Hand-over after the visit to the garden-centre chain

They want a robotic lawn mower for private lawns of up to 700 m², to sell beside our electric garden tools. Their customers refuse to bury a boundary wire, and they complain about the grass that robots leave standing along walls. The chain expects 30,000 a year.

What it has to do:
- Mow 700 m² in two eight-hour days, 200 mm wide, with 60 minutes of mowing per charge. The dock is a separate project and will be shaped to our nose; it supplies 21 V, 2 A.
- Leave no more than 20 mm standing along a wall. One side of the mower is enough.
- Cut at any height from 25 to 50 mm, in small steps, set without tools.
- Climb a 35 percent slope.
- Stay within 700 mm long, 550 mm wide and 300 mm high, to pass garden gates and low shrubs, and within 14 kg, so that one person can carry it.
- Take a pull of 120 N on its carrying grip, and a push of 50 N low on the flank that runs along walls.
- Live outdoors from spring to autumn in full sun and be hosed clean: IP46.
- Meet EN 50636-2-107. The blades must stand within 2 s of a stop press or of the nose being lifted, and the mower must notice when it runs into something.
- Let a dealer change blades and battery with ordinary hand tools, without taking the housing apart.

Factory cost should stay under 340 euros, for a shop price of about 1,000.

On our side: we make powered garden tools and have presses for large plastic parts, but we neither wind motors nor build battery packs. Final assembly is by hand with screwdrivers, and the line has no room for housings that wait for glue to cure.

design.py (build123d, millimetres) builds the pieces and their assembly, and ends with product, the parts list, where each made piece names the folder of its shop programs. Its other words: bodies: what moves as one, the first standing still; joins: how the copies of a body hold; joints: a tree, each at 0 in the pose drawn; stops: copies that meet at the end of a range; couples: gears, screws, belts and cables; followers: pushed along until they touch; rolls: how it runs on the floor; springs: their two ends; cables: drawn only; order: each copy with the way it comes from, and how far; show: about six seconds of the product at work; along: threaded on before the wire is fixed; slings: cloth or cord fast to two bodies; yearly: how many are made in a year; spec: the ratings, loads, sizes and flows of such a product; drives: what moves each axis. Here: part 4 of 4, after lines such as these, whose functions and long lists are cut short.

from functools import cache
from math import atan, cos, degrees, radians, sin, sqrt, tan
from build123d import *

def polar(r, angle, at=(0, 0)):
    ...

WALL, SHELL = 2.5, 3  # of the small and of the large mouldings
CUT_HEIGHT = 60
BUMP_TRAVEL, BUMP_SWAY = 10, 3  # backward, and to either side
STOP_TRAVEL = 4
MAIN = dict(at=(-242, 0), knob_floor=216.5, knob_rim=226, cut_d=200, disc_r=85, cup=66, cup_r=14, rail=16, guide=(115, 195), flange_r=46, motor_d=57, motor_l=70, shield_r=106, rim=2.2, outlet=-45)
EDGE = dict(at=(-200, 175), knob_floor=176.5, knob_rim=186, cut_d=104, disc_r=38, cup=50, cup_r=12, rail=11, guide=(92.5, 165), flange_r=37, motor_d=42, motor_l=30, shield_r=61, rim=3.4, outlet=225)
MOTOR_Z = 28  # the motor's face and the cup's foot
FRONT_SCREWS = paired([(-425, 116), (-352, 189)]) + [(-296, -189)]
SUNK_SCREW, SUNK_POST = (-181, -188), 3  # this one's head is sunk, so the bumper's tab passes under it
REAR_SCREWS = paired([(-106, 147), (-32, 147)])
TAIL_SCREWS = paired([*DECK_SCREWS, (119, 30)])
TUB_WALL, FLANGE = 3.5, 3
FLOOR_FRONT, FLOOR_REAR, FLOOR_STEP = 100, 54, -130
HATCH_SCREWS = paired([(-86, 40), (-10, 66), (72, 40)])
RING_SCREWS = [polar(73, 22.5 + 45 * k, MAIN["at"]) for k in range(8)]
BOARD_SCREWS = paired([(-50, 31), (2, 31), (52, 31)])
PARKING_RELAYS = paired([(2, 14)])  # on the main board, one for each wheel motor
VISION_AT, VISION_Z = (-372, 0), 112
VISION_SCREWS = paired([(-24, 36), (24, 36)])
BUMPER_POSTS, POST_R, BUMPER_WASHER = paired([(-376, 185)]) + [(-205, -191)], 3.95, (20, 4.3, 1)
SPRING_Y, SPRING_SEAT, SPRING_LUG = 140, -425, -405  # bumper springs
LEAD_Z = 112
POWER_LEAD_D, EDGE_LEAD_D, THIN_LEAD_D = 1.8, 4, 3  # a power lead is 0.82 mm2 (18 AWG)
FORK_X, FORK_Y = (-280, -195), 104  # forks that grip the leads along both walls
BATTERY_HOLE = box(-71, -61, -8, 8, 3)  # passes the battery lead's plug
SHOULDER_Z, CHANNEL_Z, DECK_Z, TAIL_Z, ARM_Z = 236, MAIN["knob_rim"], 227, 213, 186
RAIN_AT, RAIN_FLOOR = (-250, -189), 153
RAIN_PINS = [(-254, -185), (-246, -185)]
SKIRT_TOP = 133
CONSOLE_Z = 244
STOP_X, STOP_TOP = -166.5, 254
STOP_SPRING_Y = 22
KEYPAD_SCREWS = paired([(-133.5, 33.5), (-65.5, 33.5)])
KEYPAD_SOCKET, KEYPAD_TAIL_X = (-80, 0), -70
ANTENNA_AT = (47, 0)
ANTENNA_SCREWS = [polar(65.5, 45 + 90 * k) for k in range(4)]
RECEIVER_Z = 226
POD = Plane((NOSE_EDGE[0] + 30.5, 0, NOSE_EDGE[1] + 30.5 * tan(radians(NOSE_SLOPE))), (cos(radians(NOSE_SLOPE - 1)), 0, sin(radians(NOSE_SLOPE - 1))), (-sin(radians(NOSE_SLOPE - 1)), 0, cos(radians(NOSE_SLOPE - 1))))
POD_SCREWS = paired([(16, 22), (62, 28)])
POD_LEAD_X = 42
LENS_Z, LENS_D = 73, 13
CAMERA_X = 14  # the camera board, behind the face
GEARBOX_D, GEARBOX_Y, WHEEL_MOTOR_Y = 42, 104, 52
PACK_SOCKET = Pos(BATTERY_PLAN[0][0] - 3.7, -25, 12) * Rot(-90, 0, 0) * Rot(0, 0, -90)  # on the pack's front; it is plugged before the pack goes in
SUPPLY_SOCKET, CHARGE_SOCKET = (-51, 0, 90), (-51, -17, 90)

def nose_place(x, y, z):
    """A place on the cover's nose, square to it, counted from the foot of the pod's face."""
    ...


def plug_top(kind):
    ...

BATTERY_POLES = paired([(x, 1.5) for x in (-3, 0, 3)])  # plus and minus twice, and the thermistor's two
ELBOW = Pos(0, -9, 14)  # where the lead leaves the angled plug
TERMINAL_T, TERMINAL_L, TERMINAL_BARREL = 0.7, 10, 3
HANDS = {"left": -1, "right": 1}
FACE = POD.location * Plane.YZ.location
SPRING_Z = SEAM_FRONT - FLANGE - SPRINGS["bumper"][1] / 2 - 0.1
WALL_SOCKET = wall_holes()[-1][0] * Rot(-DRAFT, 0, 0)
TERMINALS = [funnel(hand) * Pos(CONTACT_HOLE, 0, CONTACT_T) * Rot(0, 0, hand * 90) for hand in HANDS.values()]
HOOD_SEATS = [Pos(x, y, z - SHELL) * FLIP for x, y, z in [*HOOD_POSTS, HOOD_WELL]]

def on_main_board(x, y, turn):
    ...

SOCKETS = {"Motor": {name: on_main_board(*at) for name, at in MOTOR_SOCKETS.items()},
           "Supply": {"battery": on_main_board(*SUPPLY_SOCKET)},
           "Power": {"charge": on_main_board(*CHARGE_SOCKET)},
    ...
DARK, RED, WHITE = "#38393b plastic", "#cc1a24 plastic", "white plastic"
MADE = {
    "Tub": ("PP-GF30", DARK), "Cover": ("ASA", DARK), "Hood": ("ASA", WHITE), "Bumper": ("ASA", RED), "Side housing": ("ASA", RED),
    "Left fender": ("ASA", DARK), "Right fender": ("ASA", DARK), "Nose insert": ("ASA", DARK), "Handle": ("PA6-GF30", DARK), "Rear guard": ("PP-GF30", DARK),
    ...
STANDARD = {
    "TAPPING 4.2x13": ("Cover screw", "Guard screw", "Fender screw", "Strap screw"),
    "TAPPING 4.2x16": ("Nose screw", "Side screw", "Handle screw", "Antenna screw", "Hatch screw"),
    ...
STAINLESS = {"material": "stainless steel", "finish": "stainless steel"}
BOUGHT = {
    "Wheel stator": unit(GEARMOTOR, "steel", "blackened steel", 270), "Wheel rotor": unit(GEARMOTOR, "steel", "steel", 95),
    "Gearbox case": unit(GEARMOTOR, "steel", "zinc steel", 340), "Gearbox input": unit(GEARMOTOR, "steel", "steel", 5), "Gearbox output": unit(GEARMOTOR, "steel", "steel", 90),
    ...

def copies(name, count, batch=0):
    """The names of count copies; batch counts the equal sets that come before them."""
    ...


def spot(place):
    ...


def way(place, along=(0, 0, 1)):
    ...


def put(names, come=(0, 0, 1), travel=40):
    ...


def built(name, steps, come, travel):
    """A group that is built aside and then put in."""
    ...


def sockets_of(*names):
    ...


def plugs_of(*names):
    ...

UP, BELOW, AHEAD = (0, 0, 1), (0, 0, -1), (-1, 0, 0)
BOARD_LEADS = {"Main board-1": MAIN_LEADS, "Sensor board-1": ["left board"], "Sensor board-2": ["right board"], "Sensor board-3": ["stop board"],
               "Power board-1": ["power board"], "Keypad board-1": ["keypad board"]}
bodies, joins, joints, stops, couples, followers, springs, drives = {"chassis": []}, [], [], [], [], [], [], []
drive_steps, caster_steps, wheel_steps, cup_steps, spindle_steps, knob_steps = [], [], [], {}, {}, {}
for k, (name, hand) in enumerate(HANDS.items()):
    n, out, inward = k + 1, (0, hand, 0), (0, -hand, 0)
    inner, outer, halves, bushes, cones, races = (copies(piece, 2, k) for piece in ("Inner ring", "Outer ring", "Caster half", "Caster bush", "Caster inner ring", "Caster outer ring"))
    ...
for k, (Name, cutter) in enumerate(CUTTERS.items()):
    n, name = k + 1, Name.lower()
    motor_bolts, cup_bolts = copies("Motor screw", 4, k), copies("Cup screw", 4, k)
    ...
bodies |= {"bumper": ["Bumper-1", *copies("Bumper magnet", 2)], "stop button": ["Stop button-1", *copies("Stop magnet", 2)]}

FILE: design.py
joins += [*[[magnet, "Bumper-1", "glue"] for magnet in copies("Bumper magnet", 2)], *[[magnet, "Stop button-1", "glue"] for magnet in copies("Stop magnet", 2)],
          *[[pin, "Cover-1", "press"] for pin in copies("Rain pin", 2)], ["Breather-1", "Tub-1", "snap"], ["Battery plug-1", "Battery case-1", "snap"], ["Edge plug-1", "Edge socket-1", "snap"],
          ["Battery pad-1", "Battery case-1", "glue"], ["Lens window-1", "Pod face-1", "glue"], ["Keypad-1", "Console-1", "glue"], ["Display window-1", "Console-1", "glue"],
          *[[copy, board, "solder"] for board, leads in BOARD_LEADS.items() for copy in sockets_of(*leads)],
          *[[copy, "Main board-1", "solder"] for copy in copies("Parking relay", len(PARKING_RELAYS))]]
joints += [{"name": "bumper", "type": "slide", "on": "chassis", "moves": "bumper", "at": [SPRING_SEAT, 0, SKIRT_TOP], "axis": [1, 0, 0], "range": [0, BUMP_TRAVEL]},
           {"name": "stop button", "type": "slide", "on": "chassis", "moves": "stop button", "at": [STOP_X, 0, CONSOLE_Z], "axis": [0, 0, 1], "range": [-STOP_TRAVEL, 0]}]
stops += [*[{"joint": "bumper", "at": end, "between": ["Bumper-1", "Tub-1"]} for end in (0, BUMP_TRAVEL)],
          {"joint": "stop button", "at": 0, "between": ["Stop button-1", "Console-1"]}, {"joint": "stop button", "at": -STOP_TRAVEL, "between": ["Stop button-1", "Cover-1"]}]
for n, hand in enumerate(HANDS.values(), 1):
    springs += [{"copy": f"Bumper spring-{n}", "from": ["chassis", [SPRING_LUG, hand * SPRING_Y, SPRING_Z]], "to": ["bumper", [SPRING_SEAT, hand * SPRING_Y, SPRING_Z]]},
                {"copy": f"Stop spring-{n}", "from": ["chassis", [STOP_X, hand * STOP_SPRING_Y, DECK_Z]], "to": ["stop button", [STOP_X, hand * STOP_SPRING_Y, STOP_TOP - WALL]]}]


def board_steps(board, come, screws):
    """A board gets its sockets, goes in, is screwed down and gets its plugs."""
    leads = BOARD_LEADS[board]
    face = way(next(places[leads[0]] for places in SOCKETS.values() if leads[0] in places))
    return [*built(board[:-2].lower() + " " + board[-1], [{"put": [board]}, put(sockets_of(*leads) + (copies("Parking relay", len(PARKING_RELAYS)) if board == "Main board-1" else []), face, 12)], come, 60), *([put(screws, come, 15)] if screws else []), put(plugs_of(*leads), face, 12)]


SQUARE, FORWARD = way(nose_place(0, 0, 0)), way(FACE, BELOW)
cover_steps = [
    {"put": ["Cover-1"]}, put(copies("Rain pin", 2), UP, 20), put("Pod grommet-1", SQUARE, 8),
    put("Pod-1", SQUARE, 60), put(copies("Pod nut", len(POD_SCREWS)), FORWARD, 90), *[put(copies(piece, len(POD_SCREWS)), [-v for v in SQUARE], 18) for piece in ("Pod seal", "Pod screw")],
    *built("camera", [{"put": ["Pod face-1"]}, put("Lens window-1", FORWARD, 5), put("Camera-1", way(FACE), 70), put(copies("Camera screw", 2), way(FACE), 10)], FORWARD, 90), put(copies("Face screw", 2), FORWARD, 80),
    {"put": ["Hood-1"], "path": [[length * v for v in along] for length, along in ((30, SQUARE), (12, FORWARD), (90, SQUARE))]}, *[put(copies(piece, len(HOOD_SEATS)), BELOW, 18) for piece in ("Hood seal", "Hood screw")],
    put("Keypad gasket-1", UP, 10), *board_steps("Keypad board-1", UP, []), put(copies("Stop spring", 2), UP, 15),
    *built("stop button", [{"put": ["Stop button-1"]}, put(copies("Stop magnet", 2), BELOW, 6)], UP, 30),
    *built("console", [{"put": ["Console-1"]}, put("Display window-1", UP, 5), put("Keypad-1", UP, 5)], UP, 50), put(copies("Console screw", len(KEYPAD_SCREWS)), BELOW, 20),
    *board_steps("Sensor board-3", BELOW, copies("Sensor screw", 2, 2)), put("Power key-1", BELOW, 20), *board_steps("Power board-1", BELOW, copies("Power board screw", 2)),
    *built("antenna", [{"put": ["Antenna base-1"]}, put("Receiver-1", UP, 20), put(copies("Receiver screw", 3), UP, 12), put("Cap O-ring-1", UP, 10), put("Antenna cap-1", UP, 40), put("Base O-ring-1", BELOW, 5)], UP, 20),
    put(copies("Antenna screw", len(ANTENNA_SCREWS)), BELOW, 20), put(["Left fender-1", "Right fender-1"], UP, 60), put(copies("Fender screw", 4), UP, 20)]
# The charging leads come with their grommets on, and their ring terminals pass the holes. The line's nest holds the main cutter at its highest until the knob is on.
# The edge cutter is built on the bench, goes in from below, and is plugged in outside the sealed room.
order = [
    {"put": ["Tub-1"]}, put(copies("Charge grommet", 2), (1, 0, 0), 8), put("Edge socket-1", way(WALL_SOCKET, BELOW), 15), put("Edge socket nut-1", way(WALL_SOCKET), 10), put("Breather-1", BELOW, 10),
    *drive_steps, *caster_steps,
    *cup_steps["main"], put("Bellows-1", BELOW, 40), put("Bellows ring-1", BELOW, 40), put(copies("Ring screw", len(RING_SCREWS)), BELOW, 15), *spindle_steps["main"],
    *board_steps("Main board-1", UP, copies("Board screw", len(BOARD_SCREWS))), *board_steps("Sensor board-1", UP, copies("Sensor screw", 2)), *board_steps("Sensor board-2", UP, copies("Sensor screw", 2, 1)),
    put("Vision module-1", UP, 40), put(copies("Vision screw", len(VISION_SCREWS)), UP, 15), put("Main seal-1", UP, 40),
    *built("cover", cover_steps, UP, 110), put(copies("Cover screw", len(FRONT_SCREWS + [SUNK_SCREW] + REAR_SCREWS + TAIL_SCREWS)), BELOW, 20), *knob_steps["main"],
    *built("nose", [{"put": ["Nose insert-1"]}, put(copies("Contact", 2), UP, 25), put(copies("Charge terminal", 2), UP, 10), put(copies("Contact screw", 2), UP, 15)], BELOW, 40), put(copies("Nose screw", 2), BELOW, 45),
    put("Handle-1", BELOW, 30), put(copies("Handle screw", 2), BELOW, 30),
    *built("bumper", [{"put": ["Bumper-1"]}, put(copies("Bumper magnet", 2), UP, 5), put(copies("Bumper spring", 2), (1, 0, 0), 15)], BELOW, 140),
    put(copies("Bumper washer", len(BUMPER_POSTS)), BELOW, 10), put(copies("Bumper screw", len(BUMPER_POSTS)), BELOW, 20),
    *wheel_steps, put("Side housing-1", (0, 1, 0), 115), put([*copies("Side screw", 2), "Side post screw-1"], BELOW, 20),
    *built("edge cutter", [{"put": ["Edge cup-1"]}, *cup_steps["edge"][1:], *spindle_steps["edge"]], BELOW, 140), {"put": ["Edge plug-1"], "path": [[0, 7, 0], [-36, 21, -10], [0, 0, -100]]}, *knob_steps["edge"],
    *built("battery", [{"put": ["Battery case-1", "Battery cells-1"]}, put("Battery pad-1", UP, 5), put("Battery plug-1", way(PACK_SOCKET), 12)], BELOW, 70), put("Strap-1", BELOW, 10), put(copies("Strap screw", 2), BELOW, 20),
    put("Hatch gasket-1", BELOW, 10), put("Hatch-1", BELOW, 15), put(copies("Hatch screw", len(HATCH_SCREWS)), BELOW, 20), put("Rear guard-1", (1, 0, 0), 60), put(copies("Guard screw", 2), BELOW, 20)]


def lead(d, finish, *points):
    """A cable through points; a point is on the chassis unless it comes as (body, point)."""
    bodies_, spots = zip(*[(p[0], Vector(p[1])) if isinstance(p[0], str) else ("chassis", Vector(p)) for p in points])
    legs = [b - a for a, b in zip(spots, spots[1:])]
    ways = [legs[0], *[a / a.length ** 2 + b / b.length ** 2 for a, b in zip(legs, legs[1:])], legs[-1]]
    return {"d": d, "finish": finish, "through": [[body, list(at), list(along.normalized())] for body, at, along in zip(bodies_, spots, ways)]}


def into(name, bend, come, aside=0):
    """The last points of a lead that comes along the bearing come, and turns into its plug."""
    kind = next(kind for kind, places in SOCKETS.items() if name in places)
    top = SOCKETS[kind][name] * Pos(aside, 0, plug_top(kind))
    axis, back = Vector(way(top)), Vector(*polar(1, come + 180))
    arc = [top.position + axis * (3 + bend * sin(radians(a))) + back * (bend * (1 - cos(radians(a)))) for a in (90, 45, 0)]
    return [tuple(p) for p in (*arc, top.position)]


def out_of(name, bend, go):
    return into(name, bend, go + 180)[::-1]


def from_pack(column, row):
    """A lead from one pole of the battery's plug. It folds twice in the slot ahead of the pack, so that the pack can be drawn right out of its bay and unplugged by hand."""
    x, y, z = (Pos(0, 0, FLOOR_REAR) * PACK_SOCKET * Pos(0, 0, plug_top("Supply"))).position
    slot, bend, top = BATTERY_HOLE[0][0] + 5, 9.5, on_main_board(*SUPPLY_SOCKET) * Pos(0, 0, plug_top("Supply"))
    folds_ = [(18, z + bend, bend + column, range(-90, 91, 45)), (-18, z + 3 * bend, bend - column, range(270, 89, -45)), (-bend, z + 5 * bend, bend + column, range(-45, 1, 45))]
    arch = (top.position.X - slot + 4) / 2
    return [(x + row, y - plug_top("Supply") + 2, z - column), (x + row, y, z - column), *[(slot + row, *polar(r, a, (u, v))) for u, v, r, turn in folds_ for a in turn], (slot + row, column, 124),
            *[(top.position.X - arch + (arch - row) * cos(radians(a)), column, top.position.Z + 3 + (arch - row) * sin(radians(a))) for a in range(180, -1, -45)], (top.position.X - row, column, top.position.Z)]


def coil(at, r, start, turn, z0, z1):
    """A service loop about an upright axis. With these loops the cover can be held 150 mm over the tub while its leads are plugged."""
    steps = abs(turn) // 45
    return [(*polar(r, start + turn * k / steps, at), z0 + (z1 - z0) * k / steps) for k in range(steps + 1)]


def through_forks(hand, height):
    return [(x, hand * FORK_Y, FLOOR_FRONT + TUB_WALL + height) for x in (FORK_X[0] - 8, FORK_X[0] + 8, FORK_X[1] - 8, FORK_X[1] + 8)]


def in_cup(name, unit_, line):
    """Points (radius, height) in the upright plane through a cup's outlet."""
    return [(f"{name} deck", (*polar(r, unit_["outlet"], unit_["at"]), z)) for r, z in line]


BLACK = "black rubber"
# A wheel motor's lead leaves its back, so lead and plug go through the tub's bore ahead of it
WHEEL_LEAD = [(0, WHEEL_MOTOR_Y, 126.5), *coil((-15.5, 49), 15.5, 0, -180, 126.5, 126.5), (-31, 64, 126.5), (-31, 75.5, 131.5), (-30, 80, 143), (-26, 80, 158), (-14, 76, 169)]
# Slack in the nose, where the terminals are screwed on before the insert goes up
CHARGE_LOOP = [(-442, 50, 132), (-442, 60, 130), (-443, 65, 123), (-444, 61, 116), (-443, 54, 113), (-437, 50, LEAD_Z), (-428, 50, LEAD_Z), (-416, 50, LEAD_Z)]
# The keypad's tail lies folded over its board, and is plugged with the console held 60 mm up
KEYPAD_TAIL = [(0, CONSOLE_Z - 0.6), (0, 241.5), (-1.5, 240), (-2, 240), (-29.5, 240), (-30, 240), (-31.5, 238.5), (-30, 237), (-29.5, 237), (4.5, 237), (5, 237), (6.8, 235.2), (5, 233.4), (2, 233.4)]
cables = [
    *[lead(POWER_LEAD_D, WHITE if column > 0 else BLACK if row > 0 else "red plastic", *from_pack(column, row)) for column, row in BATTERY_POLES],
    *[lead(5, BLACK, *[(x, hand * y, z) for x, y, z in WHEEL_LEAD], *into(f"{name} wheel", 17, -hand * 30)) for name, hand in HANDS.items()],
    lead(5, BLACK, *in_cup("main", MAIN, [(26, CUT_HEIGHT + MOTOR_Z + MAIN["motor_l"]), (26, 172), (26, 185.5), (30.8, 197.2), (42.5, 202), (52, 202)]), (-125, -68, 176), (-70, -55, 173), *into("main blade", 17, 0)),
    lead(EDGE_LEAD_D, BLACK, *in_cup("edge", EDGE, [(21, CUT_HEIGHT + MOTOR_Z + EDGE["motor_l"]), (21.5, 135), (21.5, 150), (25.1, 159), (34, 162.6), (42.9, 159), (46.5, 150)]),
         (-233.6, 142.4, 136), spot(WALL_SOCKET * ELBOW * Pos(0, -3, 0)), spot(WALL_SOCKET * ELBOW)),
    lead(EDGE_LEAD_D, BLACK, spot(WALL_SOCKET * Pos(0, 0, -12)), spot(WALL_SOCKET * Pos(0, 0, -16)), (-226, 100, 117), (-200, 94, 125), (-130, 78, 150), (-70, 56, 170), *into("edge blade", 15, 0)),
    *[lead(POWER_LEAD_D, colour, *[spot(terminal * Pos(TERMINAL_L + x, 0, TERMINAL_BARREL / 2)) for x in (0, 3)], *[(x, hand * y, z) for x, y, z in CHARGE_LOOP],
           (-340, hand * 86, 108), *through_forks(hand, 1.1), (-145, hand * 72, 122), (-95, CHARGE_SOCKET[1] + hand * 12, 158), *into("charge", 8, 0, hand * 1.5))
      for terminal, hand, colour in zip(TERMINALS, HANDS.values(), ("red plastic", BLACK))],
    *[lead(THIN_LEAD_D, BLACK, *out_of(f"{name} board", 10, -hand * 55), (-335, hand * 116, 138), (-312, hand * 106, 115), *through_forks(hand, 3.6), (-145, hand * 88, 124), (-95, hand * 52, 156), *into(f"{name} sensors", 10, 0)) for name, hand in HANDS.items()],
    lead(4, BLACK, (VISION_AT[0] + 23, 0, VISION_Z + 10), (VISION_AT[0] + 23, 0, 127), (-345, 3, 137), (-333, 13, 141), (-280, 52, 141), (-200, 52, 143), (-100, 20, 161), *into("vision", 13, 0)),
    lead(THIN_LEAD_D, BLACK, *[spot(POD.location * Pos(x, 0, z)) for x, z in ((CAMERA_X + 5, LENS_Z - 4), (26, LENS_Z - 4), (37, 63), (POD_LEAD_X, 50))],
         *[spot(nose_place(POD_LEAD_X, 0, z)) for z in (12, 0, -8)], (-378, -6, 152), (-374, -24, 146), *coil((-392, -55), 19, 0, -180, 144, 142), (-402, -20, 141), (-395, -3, 135), (VISION_AT[0] - 23, 0, 127),
         (VISION_AT[0] - 23, 0, VISION_Z + 10)),
    lead(4, BLACK, (*ANTENNA_AT, RECEIVER_Z - 6), (*ANTENNA_AT, 208), (47, 5, 199), *coil((22, 28), 25, 0, 270, 195, 176), (44, 8, 170), *into("antenna", 14, 0)),
    lead(4, BLACK, *out_of("keypad board", 14, 0), *coil((-35, -25), 25, 90, -360, 204, 186), (10, -4, 176), (40, -7, 167), *into("keypad", 14, 0)),
    lead(THIN_LEAD_D, BLACK, *out_of("stop board", 10, 15), *coil((-115, 35), 20, -90, 360, 196, 186), (-60, 30, 184), (-15, 62, 186), (25, 60, 183), *into("stop", 12, -10)),
    lead(THIN_LEAD_D, BLACK, *out_of("power board", 10, 0), *coil((35, -48), 21, -90, 360, 195, 184), (52, -62, 178), (58, -50, 168), *into("power key", 12, 45)),
    *[lead(1.5, BLACK, (x, y, RAIN_FLOOR - 10), (x, y, 137), (x, y + 8, 125), *coil((-235, -137), 24, 180, -450, 128 + (x - RAIN_AT[0]) / 4, 118 + (x - RAIN_AT[0]) / 4), (-150, -108, 124 + x - RAIN_AT[0]), (-50, -96, 168 + (x - RAIN_AT[0]) / 4), (22, -74, 177 + (x - RAIN_AT[0]) / 4),
           *into("rain", 12, 25, (x - RAIN_AT[0]) / 2)) for x, y in RAIN_PINS],
    lead(0.3, "clear", *[(KEYPAD_TAIL_X + x, 0, z) for x, z in KEYPAD_TAIL])]

product = {
    "name": "Robotic lawn mower",
    "yearly": 30000,
    "pieces": {**{name: {"folder": name.lower().replace(" ", "_"), "material": material, "finish": finish} for name, (material, finish) in MADE.items()},
               **{name: {"bought": size, **(STAINLESS if size.startswith(("TAPPING", "ISO", "DIN", "BALL")) else {})} for size, names in STANDARD.items() for name in names}, **BOUGHT},
    "bodies": bodies, "joins": joins, "joints": joints, "stops": stops, "couples": couples, "followers": followers, "springs": springs, "drives": drives,

    "slings": [["Bellows-1", "chassis", "main deck"]],  # a rubber bellows, clamped at both ends, that is never taut
    "rolls": {"along": [-1, 0, 0], "wheels": [["left wheel", "Tread-1"], ["right wheel", "Tread-2"], ["left ball", *copies("Caster half", 2)], ["right ball", *copies("Caster half", 2, 1)]]},
    # Rails: the battery gives 18 V (15 to 21 V) on two 8 A poles and leads each way, behind the main board's 15 A fuse; the controller holds the sum under 12 A by its shunt.
    # The dock's charger brings 21 V, 2 A to the nose contacts. It passes a fuse, a switch, a shunt and a diode; the controller closes the switch only while the pack's
    # thermistor, on two leads of its own, reads 0 to 45 C, and opens it when the current has fallen to 0.2 A.
    # From battery or dock a step-down converter makes 5 V, 3 A (vision module, receiver with its 4G modem, parking relays); from that a regulator makes 3.3 V, 0.8 A (controller, radio, display, sensors).
    # The power key starts the converter, and the controller holds it on. Switched off, the mower draws 0.3 mA.
    # Each of the four motors has a three-phase driver on the main board (8 A) and one eight-core cable with its phases and Hall sensors, which are also the wheels' encoders;
    # the edge motor's passes the sealed socket in the wall. The controller reads two phase currents of each, and holds the wheels to 2.5 A, the main blade to 7.5 A and the
    # edge blade to 3 A. All four brake electrically, by their driver; the discs stand within 0.5 s.
    # Parking: each wheel motor has a relay whose two contacts, closed at rest, short its three phases. The controller opens them before it drives.
    # Stop button: two magnets each work a Hall sensor under the deck. One makes the controller brake; the other trips a latch that gates off all PWM lines 0.5 s later, until
    # the start key is pressed. The drivers then short the windings, which brakes discs and wheels without the controller.
    # Lift and bump: a Hall sensor for each on the two front sensor boards (0.23 V for a caster's drop, 0.12 V for the bumper's first 3 mm).
    # Each caster's signal also passes a comparator and a 0.5 s delay on the main board, which gate off the blades' PWM lines without the controller while the caster hangs.
    # When both delays have run out, they also set the stop button's latch, at once, so the blades stay off when the casters slide back.
    # Rain pins, power key, keypad,
    # receiver and vision module each have a plug on the main board; the camera's cable ends on the vision module, and the charging leads on ring terminals. There is no fan.
    # Rain pins and nose contacts can be touched, so each line has a suppressor diode on the main board.
    "cables": cables,
    "order": order,
    "show": [{"move": {"main knob": -200, "edge knob": -200}, "seconds": 1.5},
             {"move": {"roll": 600, "main spindle": 2160, "edge spindle": 3600}, "seconds": 3, "steady": True},
             {"move": {"bumper": BUMP_TRAVEL}, "seconds": 0.3},
             {"move": {"bumper": 0, "roll": 450, "left caster.turn": 180, "right caster.turn": 180, "main spindle": 2880, "edge spindle": 4800}, "seconds": 1},
             {"move": {"stop button": -STOP_TRAVEL}, "seconds": 0.4}],
    "spec": {"grams": 12000, "volts": 18, "watts": 72, "run_hours": 1, "ip": 46,
             "loads": [{"on": "Handle-1", "newtons": 120, "way": [0, 0, 1]}, {"on": "Side housing-1", "newtons": 50, "way": [0, -1, 0], "at": [EDGE["at"][0], 243, 60]}]}}
